**Background**
A plant that makes heavy-duty radiators moves brazed aluminium cores by hand between benches. The cores lie flat with no gap beneath them, and some stations need them upright. The plant wants a gripper that hangs on its rope balancers, so that one operator can do the work. About 12 will be built a year, to order. This is a premium tool: safe holding comes before price.

**Goals**
- Carry a 25 kg core. The main one is 916 × 705 × 100 mm. Its end trays are 116 mm high, with a recess 109 mm high and 6 mm deep.
- Adapt without loose parts to cores 650 to 1,050 mm long and 600 to 705 mm deep, with the same trays.
- Turn the core from flat to upright with less than 80 N at its edge, and hold it in both positions.
- Turn at least 150° each way under the rope.
- Let the operator steer and command the lift from the tool, and see its state.
- Move the gripping faces at 50 mm/s.

**Constraints**
- Tool mass 35 kg; tool and core together under the balancer's 80 kg.
- At most 1,300 mm from the top of the rope's end fitting to the underside of a flat core.
- The balancer supplies a 5 mm rope with an M12 end, 24 V DC, CAN, a stop loop, a contact that is shut while the load is set down, and air at 6 bar.
- A burst hose or lost supply must not release the core. Gripping and releasing need both hands.
- No bare metal may bear on the core in normal handling.
- Electrics to IP54.
- The maker is a small fabrication and machine shop. Moulds and dies for single pieces are ruled out, and large pieces are deburred by hand.

---

**What the core asks of the grip**

The core weighs 245 N, so each end carries 123 N. It lies flat on a bench, so forks underneath would need it lifted first. Two jaws that press on the end trays need no gap: their brackets end 54 mm below the tilt axis, and the bench is 58 mm below it.

Rubber pads carry the weight by friction. At 460 N a jaw they need a coefficient of 123 / 460 = 0.27, and 0.36 at 345 N (4.5 bar), the least that is still reported as a grip. Each pad sits in an aluminium shoe 96 mm high, which enters the 109 mm recess. If friction fails, the tray drops 6.5 mm and its rim lands on the shoe's lip. Four acetal pads on top of the core set the jaws' height.

**A short powered stroke, the rest by hand**

Cores from 650 to 1,050 mm need 200 mm of adjustment a side, plus about 10 mm to clear the tray rims. One powered stroke could cover this. But the 150 mm cylinder, with rod, coupling and lug, already takes 553 mm when open, and each extra millimetre of stroke adds two. At 210 mm the drive would be 673 mm long, against a 610 mm frame.

So the air stroke stays at 150 mm a jaw, and each arm also telescopes by hand. An 8 mm index plunger locks it in 25 mm steps, from 75 mm in to 150 mm out.

**Two bars that pass each other**

Bars in one line would meet in the middle. To move in by 75 + 115 mm, each would have to end 190 mm short of the centre in the main core's setting. Set 150 mm out, it would then end 340 mm from the centre, outside its sleeve, which reaches only to 282 mm.

The bars therefore lie side by side, 50 mm apart, and each is 702 mm long. A 45° knee in each arm brings both pivots back onto one line.

**The clamp force on its way to the frame**

A 50 mm cylinder pulls 0.6 × π/4 × (50² − 20²) = 990 N at 6 bar. It pulls the left carriage. Two racks and a 36-tooth pinion pass half of that to the right one and keep the travels equal. That is 495 N a jaw, or about 460 N after an assumed 7% friction.

The pivot hangs 478 mm below the bars, so that the corner of a 705 mm core swings up with 79 mm left under the sleeves. The price is bending:

- Slide bar, 35 × 35 × 2 mm tube in S355: 495 N × 478 mm = 237 N m, over 2.64 cm³ = 90 MPa. The pivot's 25 mm sideways offset adds 5 MPa. The plunger's slots sit at mid-height of a side wall, where bending stress is lowest.
- Leg: strength would allow one tube. A second one beside its upper part makes that part 5.4 times as stiff in the clamping plane.
- Rails: 495 N × 627 mm = 310 N m at most, over two ball blocks 138 mm apart = 2.2 kN each, against 17.8 kN rated.
- Beam, solid 6061-T6: 310 N m over 28 × 40² / 6 mm³ = 42 MPa, with the pinion's bore taken off the width.

The bar runs right through the arm's head, so the clamping moment doesn't hang on a butt weld at the bar's end. The welds between head and leg still carry it, spread over both tubes.

**Holding when the air goes**

A spring-centred valve drives the cylinder through a double check valve bolted straight into the rod-side port. A burst hose or lost supply leaves air trapped in the cylinder. Two pressure switches in series report a grip and keep the clamp coil fed, so leaks are made up while the supply lasts.

Closing and releasing each need a held button on both stations. The release coil also returns only through the balancer's load-set-down contact. A vent button under the housing frees the jaws by hand. Alone it would take only one hand, so its outlet leads through a second spring-closed button valve on the back of the valve tray. The two buttons are 315 mm apart, more than one hand can span. Throttles on the valve's exhausts set the speed.

**Turning the core upright**

A powered tilt would add mass and lines, while the core nearly balances on its pivots. Each jaw turns by hand on a 16 mm pin in two bronze bushes, and a 5 mm plunger locks it at 0 and 90°. Upright, the core's rear edge faces down onto two adjustable depth stops.

Disc springs press each jaw onto a phenolic ring with 660 N. With friction taken as 0.27 at a 17 mm radius, that gives 3 N m, enough to hold an empty jaw of 2 N m. With a core clamped, drag rises to (660 + 495) × 0.27 × 0.017 = 5.3 N m a jaw. The main core's centre lies 17.5 mm off the axis and adds 4.3 N m. With both jaws' own weight the total is about 19 N m, or 51 N at the edge, 370 mm out.

**Hanging and steering**

The swivel carries the weight on a 51105 thrust bearing, rated 39 kN static against 785 N at the balancer's limit. Two 6005 bearings guide its shaft. A slip ring would allow endless turning, but the brief doesn't ask for it. Slack loops carry cables and air across, and two pins stop the joint at ±170°.

The handlebar stands in front and makes the tool nose-heavy, so it hangs on the swivel by one of three holes, 10, 30 or 50 mm in front of the stem's axis. The bar is 25 × 2 mm aluminium tube. Its right-hand grip slides on the leg and pushes on a 5 kg load cell. An optical sensor enables the lift only while a hand is there.

**What twelve a year allows**

Arms, sleeves, stem and jaws are sawn tube and laser-cut plate, mostly S355, welded and powder coated; the bars that slide are blackened instead. Closed tubes get vent holes. The feet are milled, because bores, plunger and stop pin must agree. Both rail seats and the pinion's bore are milled in one set-up, which fixes the rack mesh.

Covers are folded 5052 sheet with bend reliefs, their edges brushed by hand. The two button stations and two junction boxes are printed in PA12, which gives posts and bosses without a mould. Bearings, rails, cylinder, valves, plungers, buttons and plugs are bought.

**Assembly and service**

Rails, blocks and pinion go onto the beam, then the cylinder with its end plate. The uprights follow, their racks going sideways into mesh with both carriages equally far out. Each arm is set in its sleeve on the bench, where four brass-tipped screws take up its play. Covers, stem, jaws, handlebar and swivel come last.

A pad and its shoe change as one, with four screws. The upper cover slides off with the lines still plugged in.

**Check against the brief**

- Payload 25 kg: the bar's 95 MPa and the beam's 42 MPa stand against yields of 355 and about 240 MPa; weld fatigue in the arms is still to be worked out; grip on oily trays and under sudden stops is to be tested.
- Core length: met. A 650 mm core uses the 75 mm inner setting and is gripped 93 mm from fully open; a 1,050 mm core uses 75 mm out and 43 mm.
- Core depth: met. The stops stand 255 to 395 mm behind the pivot. All plungers stay on the tool, so no parts are loose.
- Tilt under 80 N: 51 N worked out, to be tested. Locks at both positions: met. Even all 8.3 N m of core and jaws on one 5 mm pin, 47 mm out, gives 9 MPa in shear.
- Swivel 150°: met, 170°.
- Steering, lift command and display: provided; the feel of the grip is to be tested.
- Speed 50 mm/s: to be set and tested.
- Tool mass 35 kg: missed, at an estimated 40 kg. With the core that makes 65 kg, under the 80 kg limit. Lighter arms would splay more: can the plant accept 40 kg?
- Height 1,300 mm: met, 1,152 mm.
- Balancer's connections: met. The swivel takes the M12 rope end, the air tube and two cables for 24 V, CAN, stop loop and set-down contact.
- Safe holding and two-hand control: provided, for the hand vent too; leakage and fault tests remain.
- Soft contact: still to be shown with the arms splayed; only the back-up lip is metal, 1.5 mm behind the rubber's face.
- IP54: to be tested. The foam seals are squeezed by 30 to 33%. The grip's collar has an open 1 mm gap, so its load cell and hand sensor must be IP54 themselves. So must the plugs, buttons, lamps, switches and valve coils; none of this is specified yet.
- Moulds and dies: none needed. Price: not costed.

Weak spots remain. The arms splay by an estimated 2° under clamping, still to be measured. That is up to 3 mm over a pad's height, or 7 mm over its length when upright; if the rubber can't be shown to take it up with the shoe's lip clear of the core, the arms must be stiffer. The right jaw gets its force only through the pinion, so a broken tooth would free it. The teeth are far from that: by the Lewis formula, 495 N on a single one gives 495 / (13 × 2 × 0.38) = 50 MPa, and C45 yields at about 300 MPa. Cores much longer than the main one, and the shortest, need both arms reset by hand.

The mass stays open until you answer; if 35 kg stands, 5 kg must come out.

design.py (build123d, millimetres) builds the pieces and their assembly, and ends with product, the parts list, where each made piece names the folder of its shop programs. Its other words: bodies: what moves as one, the first standing still; joins: how the copies of a body hold; joints: a tree, each at 0 in the pose drawn; stops: copies that meet at the end of a range; couples: gears, screws, belts and cables; cables: drawn only; order: each copy with the way it comes from, and how far; show: about six seconds of the product at work; stands: false if it is held, hung or bolted down; mounted: what a wall, door or bench holds; part_of: the larger machine; carries: the load of its use; yearly: how many are made in a year; spec: the ratings, loads, sizes and flows of such a product; drives: what moves each axis; tools: tool points with their payload. Part 1 of 5:

FILE: design.py
"""Radiator core gripper for a rope balancer: swivel, air-driven parallel clamp, tilting jaws and a handlebar with a sensing grip."""

import math

from build123d import *


PITCH = {2: 0.4, 2.5: 0.45, 3: 0.5, 4: 0.7, 5: 0.8, 6: 1.0, 8: 1.25, 10: 1.5, 12: 1.75}  # ISO coarse threads
CLEAR = {2.5: 2.9, 3: 3.4, 4: 4.5, 5: 5.5, 6: 6.6, 8: 9, 10: 11, 12: 12.5}  # their clearance holes
SINK = 2.24  # head of a countersunk screw over its thread, ISO 10642
FINE = 1.5  # pitch of the glands, sockets, large plungers and lock nuts
EDGE_BREAK = 0.3  # brushed onto the cut edges of pieces that are too large to tumble
UP, DOWN, RIGHT, LEFT, BACK, FRONT = (0, 0, 1), (0, 0, -1), (1, 0, 0), (-1, 0, 0), (0, 1, 0), (0, -1, 0)
BASE, HANG = (Align.CENTER, Align.CENTER, Align.MIN), (Align.CENTER, Align.CENTER, Align.MAX)

# Heights count from the axis of the slide bars; x and y are those of the left half.

# Swivel: heights from the underside of its drum
SWIVEL_Y, SWIVEL_Z, SWIVEL_RANGE = -30, 507, 170
DRUM_D, DRUM_H, DRUM_FLAT, DRUM_FLAT_Z = 130, 53, 62, 7
RECESS_D, RECESS_H = 70, 7
BEARING_BORE, BEARING_D, BEARING_RING, BEARING_W = 25, 47, 32, 12  # 6005
PRESS, JOURNAL_PRESS, BUSH_PRESS = 0.02, 0.012, 0.06  # on the diameter: bearing seats, the ground m5 journal, and sintered bushes, which are sold oversize and whose bores are sized to H7 by a mandrel after pressing
JOURNAL_R, SEAT_R = (BEARING_BORE + JOURNAL_PRESS) / 2, (BEARING_D - PRESS) / 2
THRUST_D, THRUST_H, SHIM_T = 42, 11, 1  # 51105
WEB_BORE, THRUST_Z = 33, 24
TOP_BEARING_Z = THRUST_Z + THRUST_H + SHIM_T
LOCK_NUT_Z, LOCK_NUT_D, LOCK_NUT_H = TOP_BEARING_Z + BEARING_W, 38, 7
DRUM_PROFILE = [(RECESS_D / 2, 0), (DRUM_D / 2 - 1, 0), (DRUM_D / 2, 1), (DRUM_D / 2, DRUM_H), (SEAT_R + 0.5, DRUM_H), (SEAT_R, DRUM_H - 0.5),
                (SEAT_R, TOP_BEARING_Z - 0.5), (THRUST_D / 2 + 0.5, TOP_BEARING_Z - 0.5), (THRUST_D / 2 + 0.5, THRUST_Z),  # the thrust bearing alone takes the weight, and finds its own centre
                (WEB_BORE / 2, THRUST_Z), (WEB_BORE / 2, RECESS_H + BEARING_W), (SEAT_R, RECESS_H + BEARING_W), (SEAT_R, RECESS_H + 0.5),
                (SEAT_R + 0.5, RECESS_H), (RECESS_D / 2, RECESS_H)]
CAP_D, CAP_T, CAP_H, CAP_RECESS_D, CAP_RECESS_H, CAP_PCD, ROPE_THREAD = 140, 8, 26, 41, 6, 112, 12
CAP_ANGLES, CAP_THREAD_L, BOSS_R, ROPE_LOCK_Z = range(10, 360, 60), 14, 15, 19.5
CAP_PROFILE = [(ROPE_THREAD / 2, CAP_RECESS_H), (CAP_RECESS_D / 2, CAP_RECESS_H), (CAP_RECESS_D / 2, -4.8), (BEARING_D / 2 - 0.55, -4.8), (BEARING_D / 2 - 0.05, -4.3),
               (BEARING_D / 2 - 0.05, 0), (CAP_D / 2, 0), (CAP_D / 2, CAP_T - 1), (CAP_D / 2 - 1, CAP_T), (30, CAP_T), (25, 14), (BOSS_R, 14), (BOSS_R, CAP_H - 1), (BOSS_R - 1, CAP_H), (ROPE_THREAD / 2, CAP_H)]
DRUM_PLUG_ANGLES, DRUM_PLUG_Z, CHAMBER_R, CHAMBER_W, CHAMBER_H = (-140, -20), 24, 41.5, 17, 38
AIR_BLOCK_ANGLE, AIR_BLOCK_R = 157, 56
PIN_D, PIN_HOLE, STOP_PIN_R, STOP_PIN_L, SHAFT_PIN_L, SHAFT_PIN_SEAT, SHAFT_PIN_Z = 5, 4.97, 29, 16, 24, 12, 2
SHAFT_D, SHAFT_FOOT, SHAFT_TOP, FORK_AF, FORK_SLOT, FORK_LEAD, CROSS_BOLT = 40, -44, 57, 36, 21, 1, 12
SHAFT_PROFILE = [(0, SHAFT_FOOT), (SHAFT_D / 2 - 1, SHAFT_FOOT), (SHAFT_D / 2, SHAFT_FOOT + 1), (SHAFT_D / 2, RECESS_H - 1), (15.5, RECESS_H - 1), (15.5, RECESS_H),
                 (JOURNAL_R, RECESS_H), (JOURNAL_R, LOCK_NUT_Z - 1), (BEARING_BORE / 2, LOCK_NUT_Z - 0.5), (BEARING_BORE / 2, SHAFT_TOP - 1), (BEARING_BORE / 2 - 1, SHAFT_TOP), (0, SHAFT_TOP)]

# Stem
TRIM_W, TRIM_FRONT, TRIM_Z, TRIM_STEP = 20, -80, 477, 20
TRIM_H, TRIM_TOP = 35, 15  # the bar reaches far enough below its holes for the welds to clear the fork
TRIM_HOLES = [SWIVEL_Y + k * TRIM_STEP for k in (-1, 0, 1)]
EARTH_SCREW_AT, EARTH_THREAD_L = (TRIM_W / 2, -74, -6), 12  # its head clears the fork in the front hole
FORK_BOLT_Z = TRIM_Z - SWIVEL_Z
FORK_FLOOR = FORK_BOLT_Z + TRIM_TOP + 0.6
STEM, STEM_WALL, STEM_CAP_T = 30, 2, 5
STEM_VENT_AT, STEM_VENT_D = (40, 0, -STEM / 2), 4  # weld vent in a side wall, under the upper cover
STEM_TOP = TRIM_Z + TRIM_TOP - TRIM_H - STEM_CAP_T
FLANGE, FLANGE_T, FLANGE_PITCH, FLANGE_THREAD_L = (84, 45), 8, (64, 22), 19

# Frame under the cover
FRAME_L, FRAME_W, FRAME_TOP = 610, 130, 173
BEAM_W, BEAM_H, BEAM_THREAD_L, SEAT_Y = 45, 40, 16, 20  # the rails lie on milled seats, SEAT_Y from the middle
BEAM_LOW = FRAME_TOP - BEAM_H
RAIL_L, RAIL_X, RAIL_Z, RAIL_THREAD_L, BLOCK_XS = 380, -112, 149, 12.5, (-218, -80)
RAIL_W, RAIL_H, RAIL_WAIST, RAIL_PITCH, RAIL_SINK = 20, 17.5, 14.6, 60, 8.5  # profile rail, size 20
BLOCK_L, BLOCK_BODY, BLOCK_W, BLOCK_H, BLOCK_GAP, BLOCK_HOLES, BLOCK_THREAD_L = 77.5, 50.5, 44, 30, 4.6, (36, 32), 6  # its ball blocks
RAIL_HOLES = [k * RAIL_PITCH for k in range(-3, 4)]
END_T, END_TOP, END_LOW, END_TONGUE_W, END_SCREWS, END_SCREW_Z = 12, 171, 106, 70, (22, 21), 151.5
BUFFER_AT, BUFFER_D, BUFFER_H = (-55.5, 119), 15, 15
COVER_SCREW_Y, COVER_SCREW_Z, TRAY_SCREWS, TRAY_THREAD_L, CLINCH_HOLE = 45, 122, (116, 24), 10, 5.4

# Covers
COVER_L, COVER_W, COVER_H, COVER_T, COVER_R, COVER_SEAM = 637, 139, 126.5, 1.5, 1.5, 0.5
COVER_TOP = FRAME_TOP + COVER_T
HOOD_L, HOOD_W, HOOD_H, HOOD_SCREW_X, HOOD_SCREW_Z = 224, 120, 152, 68, 11
GROMMET_AT, GROMMET_HOLE, GROMMET_BORE, LOOM_SLIT = (15, 50), 35, 28, 10
TRAY_T, TRAY_L, TRAY_LIP, TRAY_H = 2, 219, 20, 149
TRAY_FRONT, TRAY_BACK = COVER_T - HOOD_W / 2, HOOD_W / 2
VALVE_AT, VALVE_HOLES = (-10, 75), [(-8, -9), (8, -9)]
VENT_AT, VENT_L = (-70, 124), 20  # the second vent valve, out of reach of the hand on the first
HOSE_AT, HOSE_HOLE, HOSE_BORE = (92, -38), 22, 16  # the lines' way down to the cylinder

# Clamp drive
STROKE, OPEN = 150, 35
CYL_BORE, CYL_E, CYL_CAP, CYL_TG, CYL_COLLAR, CYL_ROD, CYL_WH, CYL_AM, CYL_Z = 50, 65, 33, 46.5, 40, 20, 37, 32, 82.5  # ISO 15552
CYL_BODY, ROD_NUT_H, DRIVE_EFFICIENCY = 106 + STROKE, 8, 0.93
CYL_X = FRAME_L / 2 - CYL_BODY
CYL_PULL = round(0.6 * math.pi / 4 * (CYL_BORE**2 - CYL_ROD**2))  # newtons at 6 bar
ROD_X = CYL_X - CYL_WH - (STROKE - OPEN)
COUPLING_L, LUG_T, LUG_H, LUG_SCREW_PITCH, LUG_THREAD_L = 72, 30, 40, 20, 16
LUG_X = ROD_X - ROD_NUT_H - COUPLING_L
G8, G8_PITCH, G4, G4_PITCH = 9.728, 0.907, 13.16, 1.337  # G1/8 and G1/4
MODULE, TEETH, BACKLASH, PINION_W, PINION_H, PINION_HUB, PINION_BORE, PINION_BUSH_L = 2, 36, 0.2, 13, 19.6, 28, 16, 16
AXLE_D, AXLE_L, AXLE_M, AXLE_PITCH, AXLE_B, AXLE_NECK, AXLE_NECKW, AXLE_RELIEF = 12, 30, 10, 1.5, 16, 7.91, 3, 2  # shoulder screw, ISO 7379: shoulder, thread, neck
AXLE_HEAD, AXLE_K, AXLE_HEX, AXLE_SOCKET = 18, 8, 6, 4.9
AXLE_PILOT, AXLE_PLAY = 10, 0.04  # its shoulder sits in a bore that is cut with the rail seats
PINION_Z = BEAM_LOW + AXLE_PILOT - AXLE_L
PINION_R, TOOTH_PITCH = MODULE * TEETH / 2, math.pi * MODULE
PINION_PROFILE = [(PINION_BORE / 2 + 0.5, 0), (PINION_R + MODULE, 0), (PINION_R + MODULE, PINION_W), (PINION_HUB / 2, PINION_W), (PINION_HUB / 2, PINION_H - 0.5),
                  (PINION_HUB / 2 - 0.5, PINION_H), (AXLE_D / 2 + 0.5, PINION_H), (AXLE_D / 2 + 0.5, PINION_BUSH_L), (PINION_BORE / 2, PINION_BUSH_L), (PINION_BORE / 2, 0.5)]
RACK_W, RACK_H, RACK_GAPS, RACK_SCREW_XS = 15, 16, range(-20, 8), (-118, -79, -40)
RACK_ENDS = ((RACK_GAPS[0] - 0.5) * TOOTH_PITCH, (RACK_GAPS[-1] + 0.5) * TOOTH_PITCH)
RACK_Z, RACK_THREAD_L = 119, 7.2

# Carriage
BAR_Y = 25
SLEEVE, SLEEVE_WALL, SLEEVE_L, SLEEVE_X, SLEEVE_PLATE_T, SLEEVE_PLATE_W = 40, 2, 250, -282, 4, 46
LINER_L, LINER_H, LINER_T, LINER_R = 30, 30, 0.3, 1.6  # the bar lies in a bronze liner at each end of the sleeve
GIB_PITCH, GIB_PLAY, GIB_L = (SLEEVE_L - LINER_L, 25), 0.03, 8  # four brass-tipped screws over the liners take up its sag and roll
UPRIGHT_T, UPRIGHT_XS, UPRIGHT_FOOT, UPRIGHT_TOP = 12, (BUFFER_H + OPEN - FRAME_L / 2, -26), 28, 171
UPRIGHT_SEAT, UPRIGHT_NOTCH = 1, (-68, 62, 109)  # one milled face carries blocks and rack; the notch passes the check valve
UPRIGHT_Y, UPRIGHT_STEP = SEAT_Y + BLOCK_H - UPRIGHT_SEAT, RACK_Z - RACK_W / 2
HANGER_T, HANGER_TOP, HANGER_BOLT, HANGER_BOLT_XS, HANGER_BOLT_Z = 5, 58, 12, (-240, -44), 44
HANGER_FOOT = SLEEVE / 2 + SLEEVE_PLATE_T
SLEEVE_BOSS, SLEEVE_BOSS_H, WIDTH_PIN_X, WIDTH_PIN, WIDTH_STEP = 30, 16, -236, 8, 25

# Arm
ARM, ARM_WALL, ARM_CAP_T = 35, 2, 2
LEG_X, BAR_END, BAR_STOP_X, BAR_STOP_PIN = -478, 156, 146, (5, 40)  # LEG_X is the leg's inner face
BAR_HOLES, BAR_SLOT = [WIDTH_PIN_X + k * WIDTH_STEP for k in range(-3, 7)], (WIDTH_PIN + 0.2, 9.5)
HEAD_X, HEAD_L = LEG_X - 2 * ARM + ARM_CAP_T, 72  # the bar runs right through the arm's head, a short length of the sleeves' tube
HEAD_Z = ARM / 2 + SLEEVE_WALL - SLEEVE / 2  # it hangs on the bar's top
HEAD_LOW = HEAD_Z - SLEEVE / 2
DOUBLER_L, KNEE_Z, KNEE_ANGLE, FOOT_TOP, PIVOT_Z = 218, -308, 45, 53, -478
KNEE_L = BAR_Y / math.sin(math.radians(KNEE_ANGLE))
KNEE_END = KNEE_Z - BAR_Y / math.tan(math.radians(KNEE_ANGLE))
UPPER_LEG_L, LOWER_LEG_L = HEAD_LOW - KNEE_Z, KNEE_END - PIVOT_Z - FOOT_TOP
FOOT_LOW, NIPPLE_LUG, NIPPLE_LUG_T, NIPPLE_Z, INDEX_LUG_T, INDEX_AT, INDEX_PIN = 20, 32, 22, 13.5, 8, (34, 32), 5
PIVOT_D, PIVOT_SEAT, PIVOT_BUSH_L, PIVOT_FLANGE, PIVOT_FLANGE_T, FOOT_RECESS_D, FOOT_RECESS_H = 16, 22, 16, 28, 3, 32.4, 8
THRUST_WASHER = (PIVOT_FLANGE + 0.4, 40, 5)  # a friction lining: 3 N m of drag against the 2 N m of an empty jaw's weight
DISC_D, DISC_BORE, DISC_T, DISC_FREE, DISC_FITTED = 31.5, 16.3, 0.8, 1.85, 1.15  # two disc springs draw the jaw against it with 660 N
TILT, TILT_PIN_D, TILT_PIN_HOLE, TILT_PIN_R, TILT_PIN_L, TILT_PIN_SEAT = 90, 8, 7.97, 32, 24, 14.5  # a pin between two ears of the jaw hub ends the tilt
TILT_OVER = 1  # degrees past each locked position, so that the plunger finds its hole before an ear meets the pin

# Jaw
BRACKET_T, BRACKET_R, BRACKET_W, BRACKET_LOW, BRACKET_HIGH, STRIP_W, STRIP_Z, STRIP_END = 4, 4, 206, 54, 46, 40, -405, -284
HUB_D, HUB_T, EAR_R, EAR_W, EAR_PLAY = 44, 5, 36, 12, 0.04
HUB_FACE = THRUST_WASHER[2]
JAW_GAP = HUB_FACE + HUB_T
BRACKET_X = LEG_X + JAW_GAP  # outer face
STRIP_Y = (BRACKET_W - STRIP_W) / 2
INDEX_HOLES = [(s * y, z) for s in (-1, 1) for y, z in (INDEX_AT[::-1], (INDEX_AT[0], -INDEX_AT[1]))]
INDEX_HOLE, INDEX_LEAD = INDEX_PIN + 0.2, INDEX_PIN + 1.6
DISC_Z = ARM - FOOT_RECESS_H + PIVOT_FLANGE_T + SHIM_T + DISC_FITTED  # where the two springs meet
CLIP_Z = DISC_Z + DISC_FITTED + SHIM_T
PIN_FOOT, PIN_END = -JAW_GAP - BRACKET_T, CLIP_Z + 3.2
PIN_PROFILE = [(0, PIN_FOOT - 4), (10.5, PIN_FOOT - 4), (11, PIN_FOOT - 3.5), (11, PIN_FOOT), (PIVOT_D / 2 + 0.02, PIN_FOOT), (PIVOT_D / 2 + 0.02, -HUB_FACE - 0.5), (PIVOT_D / 2 - 0.02, -HUB_FACE),
               (PIVOT_D / 2 - 0.02, PIN_END - 0.5), (PIVOT_D / 2 - 0.52, PIN_END), (0, PIN_END)]
END_PAD = (200, 88, 10)
SHOE_H, SHOE_T, SHOE_LIP, SHOE_SCREWS = 96, 2, 10.5, (150, 50)  # pad and shoe enter the header tray, whose rim lands on a lip if friction fails
REST_PAD, REST_SCREW_PITCH, REST_COUNTERBORE, STOP_COUNTERBORE = (82, STRIP_W, 19), 58, 6, 4
JAW_X, JAW_TUBE, JAW_WALL, JAW_FRONT, JAW_L, JAW_BOSS, JAW_BOSS_H = 325, 25, 2, -95, 360, (20, 30), 12
JAW_Z = STRIP_Z + JAW_TUBE / 2
STOP_BAR, STOP_WALL, STOP_FRONT, STOP_BACK, STOP_PIN_Y, STOP_PIN = 20, 1.5, -170, 345, -160, (4, 24)
DEPTH_PIN_Y, DEPTH_PIN, DEPTH_STEP = 85, 6, 20
STOP_HOLES = [DEPTH_PIN_Y + k * DEPTH_STEP for k in range(-3, 5)]
STOP_PLATE_W, STOP_PLATE_TOP, STOP_PLATE_LOW, STOP_PLATE_T, STOP_PAD_H, STOP_PAD_T, STOP_PAD_PITCH = 36, 22, 56, 6, 42, 10, 20

# The core that is carried
CORE_X, CORE_FRONT, CORE_H, HEADER_H, CORE_TUBE_PITCH = 441, -370, 100, 116, 11.5
CORE_BACK = STOP_BACK - STOP_PAD_T
HEADER_X = -BRACKET_X - BRACKET_T - SHOE_T - END_PAD[2]
HEIGHT = HEADER_H / 2 - PIVOT_Z  # of the bar axis, with the core on the floor

# Handlebar: from the middle of its top, z along the legs
HANDLE_Y, HANDLE_Z, LEAN = -230, 383, 15
TUBE_D, TUBE_WALL, LEG, LEG_L, BEND_R = 25, 2, 177, 506, 60
CLAMP_L, CLAMP_W, CLAMP_T, CLAMP_GAP, CLAMP_PITCH, CLAMP_WINDOW, CLAMP_PIN = 50, 22, 14, 7, 35, 6.5, (4, 40)
CLAMP_BACK = CLAMP_GAP + CLAMP_T
TOP_CLAMP_X, DISPLAY_CLAMP_ZS, JUNCTION_Z, STRIP_CLAMP_Z, STATION_CLAMP_Z = 23, (-105, -203), -126, -249, -478
PLATE_L, PLATE_H, PLATE_T, TIE_HOLE, TIE_Z, TIE_LOOP = 72, 50, 8, 4.5, 20, (20, 38)
PLATE_BACK = CLAMP_BACK + PLATE_T
OUTRIGGER_Z = HANDLE_Z - PLATE_BACK * math.sin(math.radians(LEAN))
OUTRIGGER_L = -STEM / 2 - HANDLE_Y - PLATE_BACK * math.cos(math.radians(LEAN))
CROSS_W, CROSS_T, CROSS_R, CROSS_FRONT, WRAP_D, WRAP_L, WRAP_PITCH, WRAP_T = 20, 3, 3, -33, 28, 216, 12, 1.2
CROSS_X = LEG - CLAMP_BACK

# Display box
DISPLAY_W, DISPLAY_H, DISPLAY_WALL, DISPLAY_R, DISPLAY_DEPTH, DISPLAY_FLOOR = 120, 150, 3, 6, 58, 3
SPACER, DISPLAY_BACK, DISPLAY_Z, LID_T, SEAL_WASHER_T = 20, 34, -158, 2, 2
SEAL_W, SEAL_T, SEAL_GAP = 6, 3, 2  # the posts stop the lid with the foam squeezed by a third
DISPLAY_X = CROSS_X - SPACER - DISPLAY_W / 2
DISPLAY_LID_Z = DISPLAY_FLOOR + DISPLAY_DEPTH + SEAL_GAP
DISPLAY_POSTS, SOCKET_XS, SOCKET_Z, SOCKET_THREAD = (92, 122), (-37.5, -12.5, 12.5, 37.5), 22, 16
DISPLAY_BOLTS = [(z - DISPLAY_Z, DISPLAY_BACK + s * CLAMP_PITCH / 2) for z in DISPLAY_CLAMP_ZS for s in (-1, 1)]
LCD_Y, LCD_VIEW, LCD_HOLES, LCD_POST = 27, (65, 17), (75, 31), 15  # 1602 module
WINDOW, WINDOW_Y, WINDOW_SCREWS, KEY_AT, KEY_HOLE = (88, 62, 2), 17, 54, (-32, -28), 19.2
BOARD_T, CONTROL_BOARD, CONTROL_HOLES, BOARD_POST = 1.6, (84, 104), [(-36, -46), (36, -46), (-22, 48.5), (22, 48.5)], 30

# Button stations and junction boxes
BOX_W, BOX_H, BOX_DEPTH, BOX_WALL, BOX_R, BOX_SCREWS, BOX_POST, BOX_PILOT = 72, 153, 57, 3, 7, (56, 137), 12, 2.7
BOX_SEAL_T, BOX_SEAL_GAP, LID_STOP_D = 4, 2.8, 7  # collars round the screws stop the lid with the foam squeezed by 30%
BOX_FACE = BOX_DEPTH + BOX_SEAL_GAP + LID_T
BUTTON_HOLE, BUTTON_PITCH, GLAND_Z, STATION_GLAND_XS, STATION_FIX = 22.3, 42, 16, (-11, 11), [(-12, 46), (12, 46)]
STATION_GLAND_Z, INSERT_D, INSERT_L, WALL_SLEEVE_D = 13, 6, 8, 10
TOE, STATION_X, STATION_Y, TONGUE_T, TONGUE_BACK, ARM_BLOCK, ARM_THREAD_L = 20, 54, 45, 12, 96, 26, 13.5  # the box stands 30 clear of the grip
JUNCTION_BOLTS, JUNCTION_PASS, VALVE_BOARD, VALVE_BOARD_HOLES, STRIP_HOLES, BOSS_LIFT, BOSS_PILOT = 124, (26, 0), (44, 100), (34, 90), 64, 8, 2.3
REGULATOR_AT, SWITCH_AT, LID_GLAND_AT, UNIT_SCREWS, UNIT_H = (-8, -26), (0, 23), (0, 52), 22, 36

# Sensing grip
COLLAR_D, COLLAR_H, COLLAR_BORE, COLLAR_ROOF, COLLAR_TOP = 84, 40, 78, 13.5, -272
CELL, CELL_Y, CELL_PITCH, CELL_SPACER, GRIP_PLATE_D, GRIP_PLATE_T = (47, 12, 6), 22, 38, 5, 76, 3
GRIP_PLATE_Z = -COLLAR_ROOF - 2 * CELL_SPACER - CELL[2]
COLLAR_GLAND_ANGLE, COLLAR_GLAND_Z, SET_SCREW_Z, DOG_D = 195, -21.5, -7, 5.5
SENSOR, SENSOR_ANGLE, SENSOR_BACK, SENSOR_SCREW_Z, SENSOR_EYE = (18.6, 10, 15), -70, 38.6, -25, 24  # it looks down along the grip for the hand
GRIP_STOP_AT, GRIP_PLAY = (-29, 6), 0.1  # a screw and its nut, set by feeler gauge below and above the grip plate, close at about the cell's rated load
COLLAR_PROFILE = [(TUBE_D / 2 + 0.1, 0), (COLLAR_D / 2 - 1.5, 0), (COLLAR_D / 2, -1.5), (COLLAR_D / 2, 1 - COLLAR_H), (COLLAR_D / 2 - 1, -COLLAR_H), (COLLAR_BORE / 2, -COLLAR_H),
                  (COLLAR_BORE / 2, -COLLAR_ROOF), (TUBE_D / 2 + 0.1, -COLLAR_ROOF)]
GRIP_D, GRIP_L, GRIP_FLANGE, GRIP_FLANGE_T, GRIP_BORE, GRIP_SEAT, GRIP_BUSH_L, GRIP_PCD, GRIP_THREAD_L = 38, 135, 56, 10, 26.5, 28.1, 20, 33, 7
GROOVE_D, GROOVE_W, GROOVE_Z, GROOVE_PITCH, GROOVES = 36.8, 2, -20, 8, 13  # they rib the grip
GRIP_PROFILE = [(GRIP_SEAT / 2 + 0.5, 0), (GRIP_D / 2, 0), (GRIP_D / 2, GRIP_FLANGE_T - GRIP_L), (GRIP_FLANGE / 2 - 1.5, GRIP_FLANGE_T - GRIP_L), (GRIP_FLANGE / 2, GRIP_FLANGE_T - GRIP_L - 1.5),
                (GRIP_FLANGE / 2, 1.5 - GRIP_L), (GRIP_FLANGE / 2 - 1.5, -GRIP_L), (GRIP_SEAT / 2 + 0.5, -GRIP_L), (GRIP_SEAT / 2, 0.5 - GRIP_L),
                (GRIP_SEAT / 2, GRIP_BUSH_L - GRIP_L), (GRIP_BORE / 2, GRIP_BUSH_L - GRIP_L),
                (GRIP_BORE / 2, -GRIP_BUSH_L), (GRIP_SEAT / 2, -GRIP_BUSH_L), (GRIP_SEAT / 2, -0.5)]


# ---------------------------------------------------------------- features


def polar(r, angle, z=0):
    return (r * math.cos(math.radians(angle)), r * math.sin(math.radians(angle)), z)


def grid(dx, dy):
    return [(i * dx / 2, j * dy / 2) for i in (-1, 1) for j in (-1, 1)]


def at_z(points, z):
    return [(x, y, z) for x, y in points]


def facing(point, way):
    return Plane(point, z_dir=way).location


def holes(points, way, d, depth):
    with Locations(*[facing(p, way) for p in points]):
        Cylinder(d / 2, depth, align=BASE, mode=Mode.SUBTRACT)


def blind_threads(points, way, d, depth, pitch=None):
    """Tapped to depth; the core hole goes two and a half pitches deeper."""
    pitch = pitch or PITCH[d]
    holes(points, way, d, depth)
    holes(points, way, d - pitch, depth + 2.5 * pitch)


def pin_hole(point, way, d, depth):
    """Blind, with the drill's point."""
    holes([point], way, d, depth)
    with Locations(facing(point, way) * Pos(0, 0, depth)):
        Cone(d / 2, 0, 0.3 * d, align=BASE, mode=Mode.SUBTRACT)


def countersunk(points, way, d, mouth, depth):
    holes(points, way, d, depth)
    with Locations(*[facing(p, way) for p in points]):
        Cone(mouth / 2, d / 2, (mouth - d) / 2, align=BASE, mode=Mode.SUBTRACT)


def block(x, y, z, mode=Mode.ADD):
    with Locations((sum(x) / 2, sum(y) / 2, sum(z) / 2)):
        Box(abs(x[1] - x[0]), abs(y[1] - y[0]), abs(z[1] - z[0]), mode=mode)


def disc(d, low, high, mode=Mode.ADD):
    with Locations((0, 0, low)):
        Cylinder(d / 2, high - low, align=BASE, mode=mode)


def hexagon(af, low, high, mode=Mode.ADD):
    with BuildSketch(Plane.XY.offset(low)) as flats:
        RegularPolygon(af / 2, 6, major_radius=False)
    extrude(flats.sketch, high - low, mode=mode)


def turned(profile):
    with BuildSketch(Plane.XZ) as half:
        Polygon(*profile, align=None)
    revolve(half.sketch, Axis.Z)


def slab(length, width, thickness, r, low=0, mode=Mode.ADD, at=((0, 0),)):
    with BuildSketch(Plane.XY.offset(low)) as outline:
        with Locations(*at):
            RectangleRounded(length, width, r)
    extrude(outline.sketch, thickness, mode=mode)


def square_tube(size, wall, length, start=0, end=0):
    """Along x from 0 to length; a mitre moves its end by tan(angle) x y."""
    with BuildSketch(Plane.YZ.offset(-size)) as section:
        RectangleRounded(size, size, wall + 1)
        RectangleRounded(size - 2 * wall, size - 2 * wall, 1, mode=Mode.SUBTRACT)
    extrude(section.sketch, length + 2 * size)
    split(bisect_by=Plane((0, 0, 0), z_dir=polar(1, -start)))
    split(bisect_by=Plane((length, 0, 0), z_dir=polar(-1, -end)))


def folded(plane, line, thickness, radius, width):
    """Sheet of that width whose outer face follows line, with the metal on its left."""
    ways = [(Vector(b) - Vector(a)).normalized() for a, b in zip(line, line[1:])]
    lefts = [Vector(-w.Y, w.X) * thickness for w in ways]
    inner = [Vector(p) + s for p, s in zip(line, [lefts[0], *(a + b for a, b in zip(lefts, lefts[1:])), lefts[-1]])]
    with BuildSketch(plane) as section:
        with BuildLine():
            FilletPolyline(*line, radius=radius + thickness)
            FilletPolyline(*inner, radius=radius)
            Line(line[0], inner[0])
            Line(line[-1], inner[-1])
        make_face()
    extrude(section.sketch, width / 2, both=True)


def sheet_rim(part, thickness):
    """The edges of a sheet's outline, on both sides; those of its holes and the lines where its bends begin are left out."""
    sides = part.faces().filter_by(lambda f: 2 * f.area / sum(e.length for e in f.edges()) > thickness)
    edges = [e for side in sides for e in side.outer_wire().edges()]
    return ShapeList(e for e in edges if edges.count(e) == 1)


def ring(bore, outside, height):
    with BuildPart() as part:
        disc(outside, 0, height)
        disc(bore, 0, height, Mode.SUBTRACT)
    return part.part


# ---------------------------------------------------------------- swivel and stem

CAP_SCREW_AT = [polar(CAP_PCD / 2, a)[:2] for a in CAP_ANGLES]
CHAMBER_AT = [polar(CHAMBER_R, a)[:2] for a in DRUM_PLUG_ANGLES]


def make_swivel_body():
    with BuildPart() as body:
        turned(DRUM_PROFILE)
        blind_threads(at_z(CAP_SCREW_AT, DRUM_H), DOWN, 6, CAP_THREAD_L)
        with BuildSketch(Plane.XY.offset(DRUM_H)):  # wiring chamber between the glands and the sockets
            Circle(CHAMBER_R + CHAMBER_W / 2)
            Circle(CHAMBER_R - CHAMBER_W / 2, mode=Mode.SUBTRACT)
        extrude(amount=-CHAMBER_H, mode=Mode.SUBTRACT)
        pin_hole((0, -STOP_PIN_R, RECESS_H), UP, PIN_HOLE, STOP_PIN_L - RECESS_H)
        for angle in DRUM_PLUG_ANGLES:
            with Locations(Rot(0, 0, angle)):
                block((DRUM_FLAT, DRUM_D), (-DRUM_D / 2, DRUM_D / 2), (DRUM_FLAT_Z, DRUM_H), Mode.SUBTRACT)
            holes([polar(DRUM_FLAT, angle, DRUM_PLUG_Z)], polar(-1, angle), SOCKET_THREAD, DRUM_FLAT - CHAMBER_R)
    return body.part


def make_swivel_cap():
    with BuildPart() as cap:
        turned(CAP_PROFILE)
        holes(at_z(CAP_SCREW_AT, CAP_T), DOWN, CLEAR[6], CAP_T)
        holes(at_z(CHAMBER_AT, CAP_T), DOWN, 12, CAP_T)
        holes([polar(AIR_BLOCK_R, AIR_BLOCK_ANGLE, CAP_T)], DOWN, 6, CAP_T)
        holes([(0, BOSS_R, ROPE_LOCK_Z)], FRONT, 6, BOSS_R)  # a set screw locks the rope terminal
    return cap.part


def make_swivel_shaft():
    with BuildPart() as shaft:
        turned(SHAFT_PROFILE)
        across = (-SHAFT_D, SHAFT_D)
        block((-FORK_SLOT / 2, FORK_SLOT / 2), across, (SHAFT_FOOT, FORK_FLOOR), Mode.SUBTRACT)
        with BuildSketch(Plane.XZ):
            with Locations((0, SHAFT_FOOT)):
                Trapezoid(FORK_SLOT + 2 * FORK_LEAD, FORK_LEAD, 45, align=(Align.CENTER, Align.MIN))
        extrude(amount=SHAFT_D, both=True, mode=Mode.SUBTRACT)
        for side in (-1, 1):
            block((side * FORK_AF / 2, side * SHAFT_D), across, (SHAFT_FOOT, FORK_FLOOR), Mode.SUBTRACT)
        holes([(FORK_AF / 2, 0, FORK_BOLT_Z)], LEFT, CLEAR[CROSS_BOLT], FORK_AF)
        pin_hole((0, SHAFT_D / 2, SHAFT_PIN_Z), FRONT, PIN_HOLE, SHAFT_PIN_SEAT)
    return shaft.part


def make_trim_bar():
    with BuildPart() as bar:
        block((-TRIM_W / 2, TRIM_W / 2), (TRIM_FRONT, STEM / 2), (TRIM_TOP - TRIM_H, TRIM_TOP))
        holes([(TRIM_W / 2, y, 0) for y in TRIM_HOLES], LEFT, CLEAR[CROSS_BOLT], TRIM_W)
        blind_threads([EARTH_SCREW_AT], LEFT, 6, EARTH_THREAD_L)
    return bar.part


def make_stem():
    with BuildPart() as stem:
        square_tube(STEM, STEM_WALL, STEM_TOP - FRAME_TOP - FLANGE_T)
        holes([STEM_VENT_AT], UP, STEM_VENT_D, STEM_WALL)
    return stem.part


def make_stem_cap():
    with BuildPart() as cap:
        slab(STEM, STEM, STEM_CAP_T, STEM_WALL + 1)
    return cap.part


def make_stem_flange():
    with BuildPart() as plate:
        slab(*FLANGE, FLANGE_T, 4)
        holes(at_z(grid(*FLANGE_PITCH), 0), UP, CLEAR[8], FLANGE_T)
    return plate.part


def make_outrigger():
    with BuildPart() as tube:
        square_tube(STEM, STEM_WALL, OUTRIGGER_L, end=-LEAN)
        holes([(OUTRIGGER_L / 2, -STEM / 2, 0)], BACK, 4, STEM_WALL)  # weld vent
    return tube.part


def make_handlebar_plate():
    with BuildPart() as plate:
        slab(PLATE_L, PLATE_H, PLATE_T, 3)
        holes(at_z(grid(2 * TOP_CLAMP_X, CLAMP_PITCH), 0), UP, 6, PLATE_T)
        holes([(0, s * TIE_Z, 0) for s in (-1, 1)], UP, TIE_HOLE, PLATE_T)
    return plate.part


# ---------------------------------------------------------------- frame and covers

RAIL_SCREW_AT = {s: [(-s * (RAIL_X + x), s * SEAT_Y, RAIL_Z) for x in RAIL_HOLES] for s in (-1, 1)}  # front and back
END_SCREW_AT = [(y, END_SCREW_Z + z) for y, z in grid(*END_SCREWS)]
CYL_SCREW_AT = [(y, CYL_Z + z) for y, z in grid(CYL_TG, CYL_TG)]
COVER_SCREW_AT, TRAY_SCREW_AT = [(s * COVER_SCREW_Y, COVER_SCREW_Z) for s in (-1, 1)], grid(*TRAY_SCREWS)


def make_beam():
    """It carries both rails, the pinion and the stem; each rail lies against the shoulder above its seat."""
    length = (-FRAME_L / 2, FRAME_L / 2)
    with BuildPart() as beam:
        block(length, (-BEAM_W / 2, BEAM_W / 2), (BEAM_LOW, FRAME_TOP))
        for side in (-1, 1):
            block(length, (side * SEAT_Y, side * BEAM_W), (BEAM_LOW, RAIL_Z + RAIL_W / 2), Mode.SUBTRACT)
            blind_threads(RAIL_SCREW_AT[side], (0, -side, 0), 5, RAIL_THREAD_L)
            blind_threads([(side * FRAME_L / 2, y, z) for y, z in END_SCREW_AT], (-side, 0, 0), 6, BEAM_THREAD_L)
        blind_threads(at_z(grid(*FLANGE_PITCH), FRAME_TOP), DOWN, 8, FLANGE_THREAD_L)
        blind_threads(at_z(TRAY_SCREW_AT, FRAME_TOP), DOWN, 4, TRAY_THREAD_L)
        blind_threads([(0, 0, BEAM_LOW)], UP, AXLE_M, AXLE_PILOT + AXLE_B + 2.5)
        countersunk([(0, 0, BEAM_LOW)], UP, AXLE_D, AXLE_D + 1, AXLE_PILOT)
    return beam.part


def end_plate(has_cylinder):
    """Drawn as y and z of the left half; z = 0 is the outer face, on which the covers lie."""
    with BuildPart() as plate:
        with BuildSketch() as outline:
            with Locations((0, END_TOP)):
                Rectangle(FRAME_W, END_TOP - END_LOW, align=(Align.CENTER, Align.MAX))
            if has_cylinder:
                with Locations((0, CYL_Z)):
                    Rectangle(END_TONGUE_W, END_TONGUE_W - 1)
            fillet(outline.vertices(), 4)
        extrude(amount=END_T)
        countersunk(at_z(END_SCREW_AT, 0), UP, CLEAR[6], SINK * 6, END_T)
        holes(at_z(COVER_SCREW_AT, 0), UP, 5, END_T)
        holes([(*BUFFER_AT, 0)], UP, 4, END_T)
        if has_cylinder:
            holes([(0, CYL_Z, 0)], UP, CYL_COLLAR + 0.3, END_T)
            countersunk(at_z(CYL_SCREW_AT, 0), UP, CLEAR[8], SINK * 8, END_T)
    return plate.part


def make_left_end_plate():
    return end_plate(False)


def make_right_end_plate():
    return end_plate(True)


BEND, FLANGE_ROOM = COVER_T + COVER_R, [size + 2 for size in FLANGE]


def hood(length, front, back, height):
    """A top with a front wall and two end flaps, open behind and below; the front wall hides the flaps' edges."""
    x = length / 2
    folded(Plane.YZ, [(back, 0), (front, 0), (front, -height)], COVER_T, COVER_R, length)
    for side in (-1, 1):  # bend reliefs
        block((side * (x - BEND), side * x), (front, back), (-BEND - COVER_T, 0), Mode.SUBTRACT)
    folded(Plane.XZ.offset(-(front + BEND + back) / 2), [(x, -height), (x, 0), (-x, 0), (-x, -height)], COVER_T, COVER_R, back - front - BEND)


def brushed_hood(blank, length, front):
    """The rim is broken all round, but for the reliefs and the inside of the two corners."""
    corner = (length / 2 - COVER_T, front + BEND)
    with BuildPart() as cover:
        add(blank)
        chamfer(sheet_rim(cover, COVER_T).filter_by(lambda e: e.length > 2 * BEND and math.dist((abs(e.center().X), e.center().Y), corner) > EDGE_BREAK), EDGE_BREAK)
    return cover.part


def housing_cover_blank():
    """One of two like halves, each of which slides out from under the valve tray."""
    with BuildPart() as cover:
        hood(COVER_L, -COVER_W / 2, -COVER_SEAM / 2, COVER_H)
        for side in (-1, 1):
            holes([(side * COVER_L / 2, -COVER_SCREW_Y, COVER_SCREW_Z - COVER_TOP)], (-side, 0, 0), CLEAR[5] + 0.5, COVER_T)
        with BuildSketch():
            RectangleRounded(*FLANGE_ROOM, 4)
            with Locations((HOSE_AT[0], 0)):
                SlotCenterToCenter(-2 * HOSE_AT[1], HOSE_HOLE + 8, rotation=90)
            with GridLocations(TRAY_SCREWS[0], 0, 2, 1):
                SlotCenterToCenter(TRAY_SCREWS[1], CLEAR[5], rotation=90)
        extrude(amount=-COVER_T, mode=Mode.SUBTRACT)
    return cover.part


VALVE_SCREW_AT = [(VALVE_AT[0] + x, VALVE_AT[1] + z) for x, z in VALVE_HOLES]


def make_valve_tray():
    with BuildPart() as tray:
        folded(Plane.YZ, [(TRAY_FRONT, TRAY_LIP), (TRAY_FRONT, 0), (TRAY_BACK, 0), (TRAY_BACK, TRAY_H)], TRAY_T, TRAY_T, TRAY_L)
        slab(*FLANGE_ROOM, TRAY_T, 4, 0, Mode.SUBTRACT)
        holes([(*HOSE_AT, 0)], UP, HOSE_HOLE, TRAY_T)
        holes(at_z(TRAY_SCREW_AT, 0), UP, CLEAR[4], TRAY_T)
        holes([(s * HOOD_SCREW_X, TRAY_FRONT, HOOD_SCREW_Z) for s in (-1, 1)], BACK, CLINCH_HOLE, TRAY_T)
        holes([(x, TRAY_BACK, z) for x, z in VALVE_SCREW_AT], FRONT, CLEAR[3], TRAY_T)
        holes([(VENT_AT[0], TRAY_BACK, VENT_AT[1])], FRONT, 12.4, TRAY_T)
    return tray.part


def make_housing_cover():
    return brushed_hood(housing_cover_blank(), COVER_L, -COVER_W / 2)


def upper_cover_blank():
    with BuildPart() as cover:
        x, y = HOOD_L / 2, HOOD_W / 2
        hood(HOOD_L, -y, y, HOOD_H)
        block((-STEM / 2 - 1, STEM / 2 + 1), (-STEM / 2 - 1, y), (-COVER_T, 0), Mode.SUBTRACT)  # it slides on round the stem
        holes([(s * HOOD_SCREW_X, -y, HOOD_SCREW_Z - HOOD_H) for s in (-1, 1)], BACK, CLEAR[4] + 0.5, COVER_T)
        holes([(-x, GROMMET_AT[0], GROMMET_AT[1] - HOOD_H)], RIGHT, GROMMET_HOLE, COVER_T)
        block((-x, COVER_T - x), (GROMMET_AT[0], y), [GROMMET_AT[1] - HOOD_H + s * LOOM_SLIT / 2 for s in (-1, 1)], Mode.SUBTRACT)  # the lines stay plugged when it comes off
    return cover.part


def make_upper_cover():
    return brushed_hood(upper_cover_blank(), HOOD_L, -HOOD_W / 2)


# ---------------------------------------------------------------- clamp drive and carriages


def make_pinion():
    base, root = PINION_R * math.cos(math.radians(20)), PINION_R - 1.25 * MODULE

    def half_gap(r):
        involute = lambda a: math.tan(a) - a
        return math.degrees(math.pi / 2 / TEETH + BACKLASH / 2 / PINION_R - involute(math.radians(20)) + involute(math.acos(min(base / r, 1))))

    with BuildPart() as pinion:
        turned(PINION_PROFILE)
        with BuildSketch(mode=Mode.PRIVATE) as gap:
            with BuildLine():
                flanks = [[polar(r, s * half_gap(r))[:2] for r in (root, base, PINION_R + MODULE / 4, PINION_R + 1.3 * MODULE)] for s in (-1, 1)]
                for flank in flanks:
                    Line(*flank[:2])
                    ThreePointArc(*flank[1:])
                Line(flanks[0][0], flanks[1][0])
                Line(flanks[0][-1], flanks[1][-1])
            make_face()
        with BuildSketch():
            with PolarLocations(0, TEETH, start_angle=180 / TEETH):
                add(gap.sketch)
        extrude(amount=PINION_W, mode=Mode.SUBTRACT)
    return pinion.part


def make_rack():
    """The pitch line is the x axis, and the teeth point to +y."""
    flank = math.tan(math.radians(20))
    top, bottom = TOOTH_PITCH / 4 + MODULE * flank, TOOTH_PITCH / 4 - 1.25 * MODULE * flank
    with BuildPart() as rack:
        block(RACK_ENDS, (MODULE - RACK_H, MODULE), (-RACK_W / 2, RACK_W / 2))
        with BuildSketch():
            with Locations(*[(k * TOOTH_PITCH, 0) for k in RACK_GAPS]):
                Polygon((-bottom, -1.25 * MODULE), (bottom, -1.25 * MODULE), (top, MODULE), (-top, MODULE), align=None)
        extrude(amount=RACK_W, both=True, mode=Mode.SUBTRACT)
        blind_threads([(x, MODULE - RACK_H, 0) for x in RACK_SCREW_XS], BACK, 5, RACK_THREAD_L)
    return rack.part


GIB_AT = grid(*GIB_PITCH)


def make_sleeve():
    with BuildPart() as sleeve:
        square_tube(SLEEVE, SLEEVE_WALL, SLEEVE_L)
        holes([(WIDTH_PIN_X - SLEEVE_X, -SLEEVE / 2, 0)], BACK, 17, SLEEVE_WALL)
        holes([(SLEEVE_L / 2 + x, y, SLEEVE / 2) for x, y in GIB_AT], DOWN, CLEAR[6], SLEEVE_WALL)
    return sleeve.part


def make_sleeve_liner():
    bore = SLEEVE - 2 * SLEEVE_WALL
    with BuildPart() as liner:
        with BuildSketch(Plane.YZ):
            with Locations((0, bore / 2)):
                RectangleRounded(bore, bore, LINER_R + LINER_T)
                RectangleRounded(bore - 2 * LINER_T, bore - 2 * LINER_T, LINER_R, mode=Mode.SUBTRACT)
        extrude(amount=LINER_L / 2, both=True)
        split(bisect_by=Plane.XY.offset(LINER_H), keep=Keep.BOTTOM)
    return liner.part


def make_sleeve_plate():
    with BuildPart() as plate:
        slab(SLEEVE_L, SLEEVE_PLATE_W, SLEEVE_PLATE_T, 2)
        slab(SLEEVE_L - 60, 22, SLEEVE_PLATE_T, 6, 0, Mode.SUBTRACT, [(0, 3)])  # it saves weight
        holes(at_z(GIB_AT, 0), UP, 6, SLEEVE_PLATE_T)
    return plate.part


def plunger_boss(length, width, height, thread):
    with BuildPart() as boss:
        Box(length, width, height, align=BASE)
        holes([(0, 0, 0)], UP, thread, height)
    return boss.part


def make_sleeve_boss():
    return plunger_boss(SLEEVE_BOSS, SLEEVE_BOSS, SLEEVE_BOSS_H, 16)


HANGER_BOLT_AT = [(x, HANGER_BOLT_Z) for x in HANGER_BOLT_XS]
BLOCK_SCREW_AT = [(middle + x, RAIL_Z + z) for middle in BLOCK_XS for x, z in grid(*BLOCK_HOLES)]
RACK_SCREW_AT = [(x, RACK_Z) for x in RACK_SCREW_XS]
LUG_SCREW_AT = [(LUG_X - LUG_T / 2, CYL_Z + s * LUG_SCREW_PITCH / 2) for s in (-1, 1)]


def make_hanger():
    """Drawn as x and z of the left carriage, like the upright."""
    with BuildPart() as plate:
        block((UPRIGHT_XS[0], SLEEVE_X + SLEEVE_L), (HANGER_FOOT, HANGER_TOP), (0, HANGER_T))
        fillet(plate.edges().filter_by(Axis.Z).group_by(Axis.Y)[-1], 6)
        holes(at_z(HANGER_BOLT_AT, 0), UP, CLEAR[HANGER_BOLT], HANGER_T)
    return plate.part


def upright_blank():
    (left, right), (notch, low, high) = UPRIGHT_XS, UPRIGHT_NOTCH
    with BuildPart() as plate:
        with BuildSketch() as outline:
            Polygon((left, UPRIGHT_FOOT), (right, UPRIGHT_FOOT), (right, low), (notch, low), (notch, high), (right, high), (right, UPRIGHT_TOP), (left, UPRIGHT_TOP), align=None)
            fillet(outline.vertices(), 4)
            for middle, size in (((-141, 76), (68, 54)), ((-149, 146), (76, 24))):  # windows that save weight
                with Locations(middle):
                    RectangleRounded(*size, 10, mode=Mode.SUBTRACT)
        extrude(amount=UPRIGHT_T)
    return plate.part


def make_upright():
    """Drawn as x and z of the left carriage; the rack lies on the step below the seat."""
    with BuildPart() as plate:
        add(upright_blank())
        block(UPRIGHT_XS, (UPRIGHT_STEP, UPRIGHT_TOP), (0, UPRIGHT_SEAT), Mode.SUBTRACT)
        holes(at_z(BLOCK_SCREW_AT + RACK_SCREW_AT, 0), UP, CLEAR[5], UPRIGHT_T)
        holes(at_z(LUG_SCREW_AT, 0), UP, CLEAR[8], UPRIGHT_T)
        countersunk(at_z(HANGER_BOLT_AT, UPRIGHT_T), DOWN, CLEAR[HANGER_BOLT], SINK * HANGER_BOLT, UPRIGHT_T)
    return plate.part


LUG_THREAD_AT = [(0, -UPRIGHT_Y, s * LUG_SCREW_PITCH / 2) for s in (-1, 1)]


def make_drive_lug():
    """The piston rod's axis is the x axis."""
    with BuildPart() as lug:
        block((-LUG_T / 2, LUG_T / 2), (-UPRIGHT_Y, LUG_H / 2), (-LUG_H / 2, LUG_H / 2))
        holes([(LUG_T / 2, 0, 0)], LEFT, 16, LUG_T)
        blind_threads(LUG_THREAD_AT, BACK, 8, LUG_THREAD_L)
    return lug.part


# ---------------------------------------------------------------- arms


def make_slide_bar():
    with BuildPart() as bar:
        square_tube(ARM, ARM_WALL, BAR_END - HEAD_X)
        with BuildSketch(Plane.XZ.offset(ARM / 2)):  # upright slots, which the plunger finds however the bar sits
            with Locations(*[(x - HEAD_X, 0) for x in BAR_HOLES]):
                SlotOverall(*BAR_SLOT[::-1], rotation=90)
        extrude(amount=-ARM_WALL, mode=Mode.SUBTRACT)
        holes([(BAR_STOP_X - HEAD_X, -ARM / 2, 0)], BACK, BAR_STOP_PIN[0], ARM)
    return bar.part


def make_arm_head():
    """The bar is welded all round at its far end, and at the mouth only on its sides, where bending leaves it unstressed."""
    with BuildPart() as head:
        square_tube(SLEEVE, SLEEVE_WALL, HEAD_L)
    return head.part


def make_upper_leg():
    with BuildPart() as leg:
        square_tube(ARM, ARM_WALL, UPPER_LEG_L, end=-KNEE_ANGLE / 2)
    return leg.part


def make_knee():
    with BuildPart() as knee:
        square_tube(ARM, ARM_WALL, KNEE_L, KNEE_ANGLE / 2, KNEE_ANGLE / 2)
    return knee.part


def make_lower_leg():
    with BuildPart() as leg:
        square_tube(ARM, ARM_WALL, LOWER_LEG_L, start=-KNEE_ANGLE / 2)
        holes([(LOWER_LEG_L - 20, 0, -ARM / 2)], UP, 4, ARM_WALL)  # weld vent
    return leg.part


def make_doubler():
    with BuildPart() as doubler:
        square_tube(ARM, ARM_WALL, DOUBLER_L, end=45)
    return doubler.part


def make_arm_cap():
    with BuildPart() as cap:
        slab(SLEEVE, SLEEVE, ARM_CAP_T, SLEEVE_WALL + 1)
    return cap.part


def make_doubler_cap():
    with BuildPart() as cap:
        slab(49, ARM, ARM_CAP_T, ARM_WALL + 1)
        holes([(0, 0, 0)], UP, 3, ARM_CAP_T)  # weld vent
    return cap.part

def foot(hand):
    """The pivot is the z axis, pointing outward; x is up, and the lugs lie toward hand x y."""
    y, lug, (index_x, index_y) = ARM / 2, NIPPLE_LUG, INDEX_AT
    back = [(FOOT_TOP, y), (FOOT_TOP, -y), (-FOOT_LOW, -y)]
    levels = [(ARM, [(-FOOT_LOW, y)], []),
              (NIPPLE_LUG_T, [(-FOOT_LOW, lug), (16, lug), (16, y)], [(16, y)]),
              (INDEX_LUG_T, [(-FOOT_LOW, lug), (16, lug), (index_x - 7, index_y + 10), (index_x + 10, index_y + 10), (index_x + 10, y)], [(16, lug), (index_x - 7, index_y + 10), (index_x + 10, index_y + 10), (index_x + 10, y)])]
    with BuildPart() as part:
        for height, front, rounded in levels:
            with BuildSketch() as outline:
                Polygon(*[(u, hand * v) for u, v in back + front][::-hand], align=None)
                corners = [c for c in outline.vertices() if (round(c.X, 3), round(hand * c.Y, 3)) in rounded]
                if corners:
                    fillet(corners, 5.5)
            extrude(amount=height)
        holes([(0, 0, 0)], UP, PIVOT_SEAT, ARM)
        holes([(0, 0, ARM)], DOWN, FOOT_RECESS_D, FOOT_RECESS_H)
        chamfer([e for e in part.edges().filter_by(GeomType.CIRCLE) if abs(2 * e.radius - PIVOT_SEAT) < 0.1], 0.5)
        holes([(index_x, hand * index_y, 0)], UP, 10, INDEX_LUG_T)
        pin_hole((TILT_PIN_R, 0, 0), UP, TILT_PIN_HOLE, TILT_PIN_SEAT)
        blind_threads([(0, hand * lug, NIPPLE_Z)], (0, -hand, 0), 8, 8, 1)
        holes([(0, hand * lug, NIPPLE_Z)], (0, -hand, 0), 3, lug)
    return part.part


def make_left_foot():
    return foot(-1)


def make_right_foot():
    return foot(1)


# ---------------------------------------------------------------- jaws

STRIP_RISE, STRIP_L = STRIP_Z - PIVOT_Z, STRIP_END - BRACKET_X
REST_SCREW_XS = [-JAW_X - BRACKET_X + s * REST_SCREW_PITCH / 2 for s in (-1, 1)]
SHOE_SCREW_AT = grid(*SHOE_SCREWS)


def make_jaw_bracket():
    """The pivot is the x axis; the outer face lies on x = 0."""
    with BuildPart() as bracket:
        block((0, BRACKET_T), (-BRACKET_W / 2, BRACKET_W / 2), (-BRACKET_LOW, BRACKET_HIGH))
        fillet(bracket.edges().filter_by(Axis.X).group_by(Axis.Z)[0], 8)
        for side in (-1, 1):
            folded(Plane.XZ.offset(side * STRIP_Y), [(STRIP_L, STRIP_RISE), (0, STRIP_RISE), (0, BRACKET_HIGH)], BRACKET_T, BRACKET_R, STRIP_W)
        countersunk([(BRACKET_T, 0, 0)], LEFT, PIVOT_D, PIVOT_D + 1, BRACKET_T)
        countersunk([(0, y, z) for y, z in INDEX_HOLES], RIGHT, INDEX_HOLE, INDEX_LEAD, BRACKET_T)
        holes([(0, y, z) for y, z in SHOE_SCREW_AT], RIGHT, 5, BRACKET_T)
        holes([(x, s * STRIP_Y, STRIP_RISE) for x in REST_SCREW_XS for s in (-1, 1)], DOWN, CLEAR[5], BRACKET_T)
    return bracket.part


def make_jaw_hub():
    """It lengthens the pivot pin's seat; the tilt pin runs between its ears, either side of the x axis."""
    with BuildPart() as hub:
        with BuildSketch():
            Circle(HUB_D / 2)
            with Locations(*[Rot(0, 0, s * (TILT / 2 + TILT_OVER)) * Pos(EAR_R / 2, s * ((TILT_PIN_D + EAR_W) / 2 + EAR_PLAY)) for s in (-1, 1)]):
                Rectangle(EAR_R, EAR_W)
            Circle(EAR_R, mode=Mode.INTERSECT)
        extrude(amount=HUB_T)
        holes([(0, 0, 0)], UP, PIVOT_D, HUB_T)
    return hub.part


CLIP_GROOVE, CLIP_GROOVE_W = 15.2, 1.1  # DIN 471, 16 x 1


def make_pivot_pin():
    with BuildPart() as pin:
        turned(PIN_PROFILE)
        disc(PIVOT_D + 1, CLIP_Z, CLIP_Z + CLIP_GROOVE_W, Mode.SUBTRACT)
        disc(CLIP_GROOVE, CLIP_Z, CLIP_Z + CLIP_GROOVE_W)
    return pin.part


def make_thrust_washer():
    return ring(*THRUST_WASHER)


def make_pad_shoe():
    """The rubber is bonded into it, and the two are changed as one."""
    y = SHOE_H / 2
    with BuildPart() as shoe:
        folded(Plane.YZ, [(-y, SHOE_LIP), (-y, 0), (y, 0), (y, SHOE_LIP)], SHOE_T, SHOE_T, END_PAD[0])
        holes([(0, 0, 0)], UP, 24, SHOE_T)
        holes(at_z(INDEX_HOLES, 0), UP, INDEX_PIN + 2, SHOE_T)
        holes(at_z(SHOE_SCREW_AT, 0), UP, CLEAR[5], SHOE_T)
    return shoe.part


def make_end_pad():
    with BuildPart() as pad:
        slab(*END_PAD, 4)
        holes([(0, 0, 0)], UP, 26, END_PAD[2])
        holes(at_z(SHOE_SCREW_AT, 0), UP, 12, END_PAD[2])
    return pad.part


def make_rest_pad():
    with BuildPart() as pad:
        slab(*REST_PAD, 3)
        screws = [(s * REST_SCREW_PITCH / 2, 0, 0) for s in (-1, 1)]
        holes(screws, UP, CLEAR[5], REST_PAD[2])
        holes(screws, UP, 10, REST_COUNTERBORE)
    return pad.part


def make_jaw_tube():
    with BuildPart() as tube:
        square_tube(JAW_TUBE, JAW_WALL, JAW_L)
        chamfer(tube.faces().filter_by(Axis.X).edges(), EDGE_BREAK)
        holes([(DEPTH_PIN_Y - JAW_FRONT, 0, JAW_TUBE / 2)], DOWN, 13, JAW_WALL)
    return tube.part


def make_jaw_boss():
    return plunger_boss(*JAW_BOSS, JAW_BOSS_H, 12)


def make_stop_bar():
    with BuildPart() as bar:
        square_tube(STOP_BAR, STOP_WALL, STOP_BACK - STOP_FRONT)
        holes([(y - STOP_FRONT, 0, STOP_BAR / 2) for y in STOP_HOLES], DOWN, DEPTH_PIN + 0.2, STOP_WALL)
        holes([(STOP_PIN_Y - STOP_FRONT, -STOP_BAR / 2, 0)], BACK, STOP_PIN[0], STOP_BAR)
    return bar.part


STOP_PAD_Y = STOP_PAD_H / 2 - STOP_PLATE_LOW
STOP_PAD_SCREWS = [(0, s * STOP_PAD_PITCH / 2) for s in (-1, 1)]


def make_stop_plate():
    with BuildPart() as plate:
        with Locations((0, (STOP_PLATE_TOP - STOP_PLATE_LOW) / 2)):
            Box(STOP_PLATE_W, STOP_PLATE_TOP + STOP_PLATE_LOW, STOP_PLATE_T, align=BASE)
        fillet(plate.edges().filter_by(Axis.Z), 2)
        holes([(x, y + STOP_PAD_Y, 0) for x, y in STOP_PAD_SCREWS], UP, 5, STOP_PLATE_T)
    return plate.part


def make_stop_pad():
    with BuildPart() as pad:
        slab(STOP_PLATE_W, STOP_PAD_H, STOP_PAD_T, 2)
        holes(at_z(STOP_PAD_SCREWS, 0), UP, CLEAR[5], STOP_PAD_T)
        holes(at_z(STOP_PAD_SCREWS, 0), UP, 10, STOP_COUNTERBORE)
    return pad.part


def make_core():
    depth, middle = CORE_BACK - CORE_FRONT, (CORE_BACK + CORE_FRONT) / 2
    with BuildPart() as core:
        block((-CORE_X, CORE_X), (CORE_FRONT, CORE_BACK), (-CORE_H / 2, CORE_H / 2))
        with Locations((0, middle, 0)):
            with GridLocations(0, CORE_TUBE_PITCH, 1, int(depth / CORE_TUBE_PITCH) - 1):  # the fins between the flat tubes
                with Locations((0, 0, CORE_H / 2), (0, 0, -CORE_H / 2)):
                    Box(2 * CORE_X - 6, 5, 8, mode=Mode.SUBTRACT)
        for y in (CORE_FRONT, CORE_BACK):  # the side plates are shallow channels
            block((12 - CORE_X, CORE_X - 12), (y - 3, y + 3), (3 - CORE_H / 2, CORE_H / 2 - 3), Mode.SUBTRACT)
        for side in (-1, 1):  # header trays
            block((side * CORE_X, side * (HEADER_X + 6)), (CORE_FRONT - 4, CORE_BACK + 4), (-HEADER_H / 2, HEADER_H / 2))
            block((side * HEADER_X, side * (HEADER_X + 6)), (CORE_FRONT - 4, CORE_BACK + 4), (3.5 - HEADER_H / 2, HEADER_H / 2 - 3.5), Mode.SUBTRACT)
    return core.part


# ---------------------------------------------------------------- handlebar


CLAMP_SEATS = {  # in every clamp, +y is the side of the bolt heads
    "top": [Pos(s * TOP_CLAMP_X, 0, 0) * Rot(0, 90, 180) for s in (-1, 1)],
    "display": [Pos(LEG, 0, z) * Rot(0, 0, -90) for z in DISPLAY_CLAMP_ZS],
    "strip": [Pos(s * LEG, 0, STRIP_CLAMP_Z) * Rot(0, 0, -90 * s) for s in (-1, 1)],
    "junction": [Pos(-LEG, 0, JUNCTION_Z) * Rot(0, 0, 90)],
    "station": [Pos(s * LEG, 0, STATION_CLAMP_Z) * Rot(0, 0, 180 + s * TOE) for s in (-1, 1)],
}
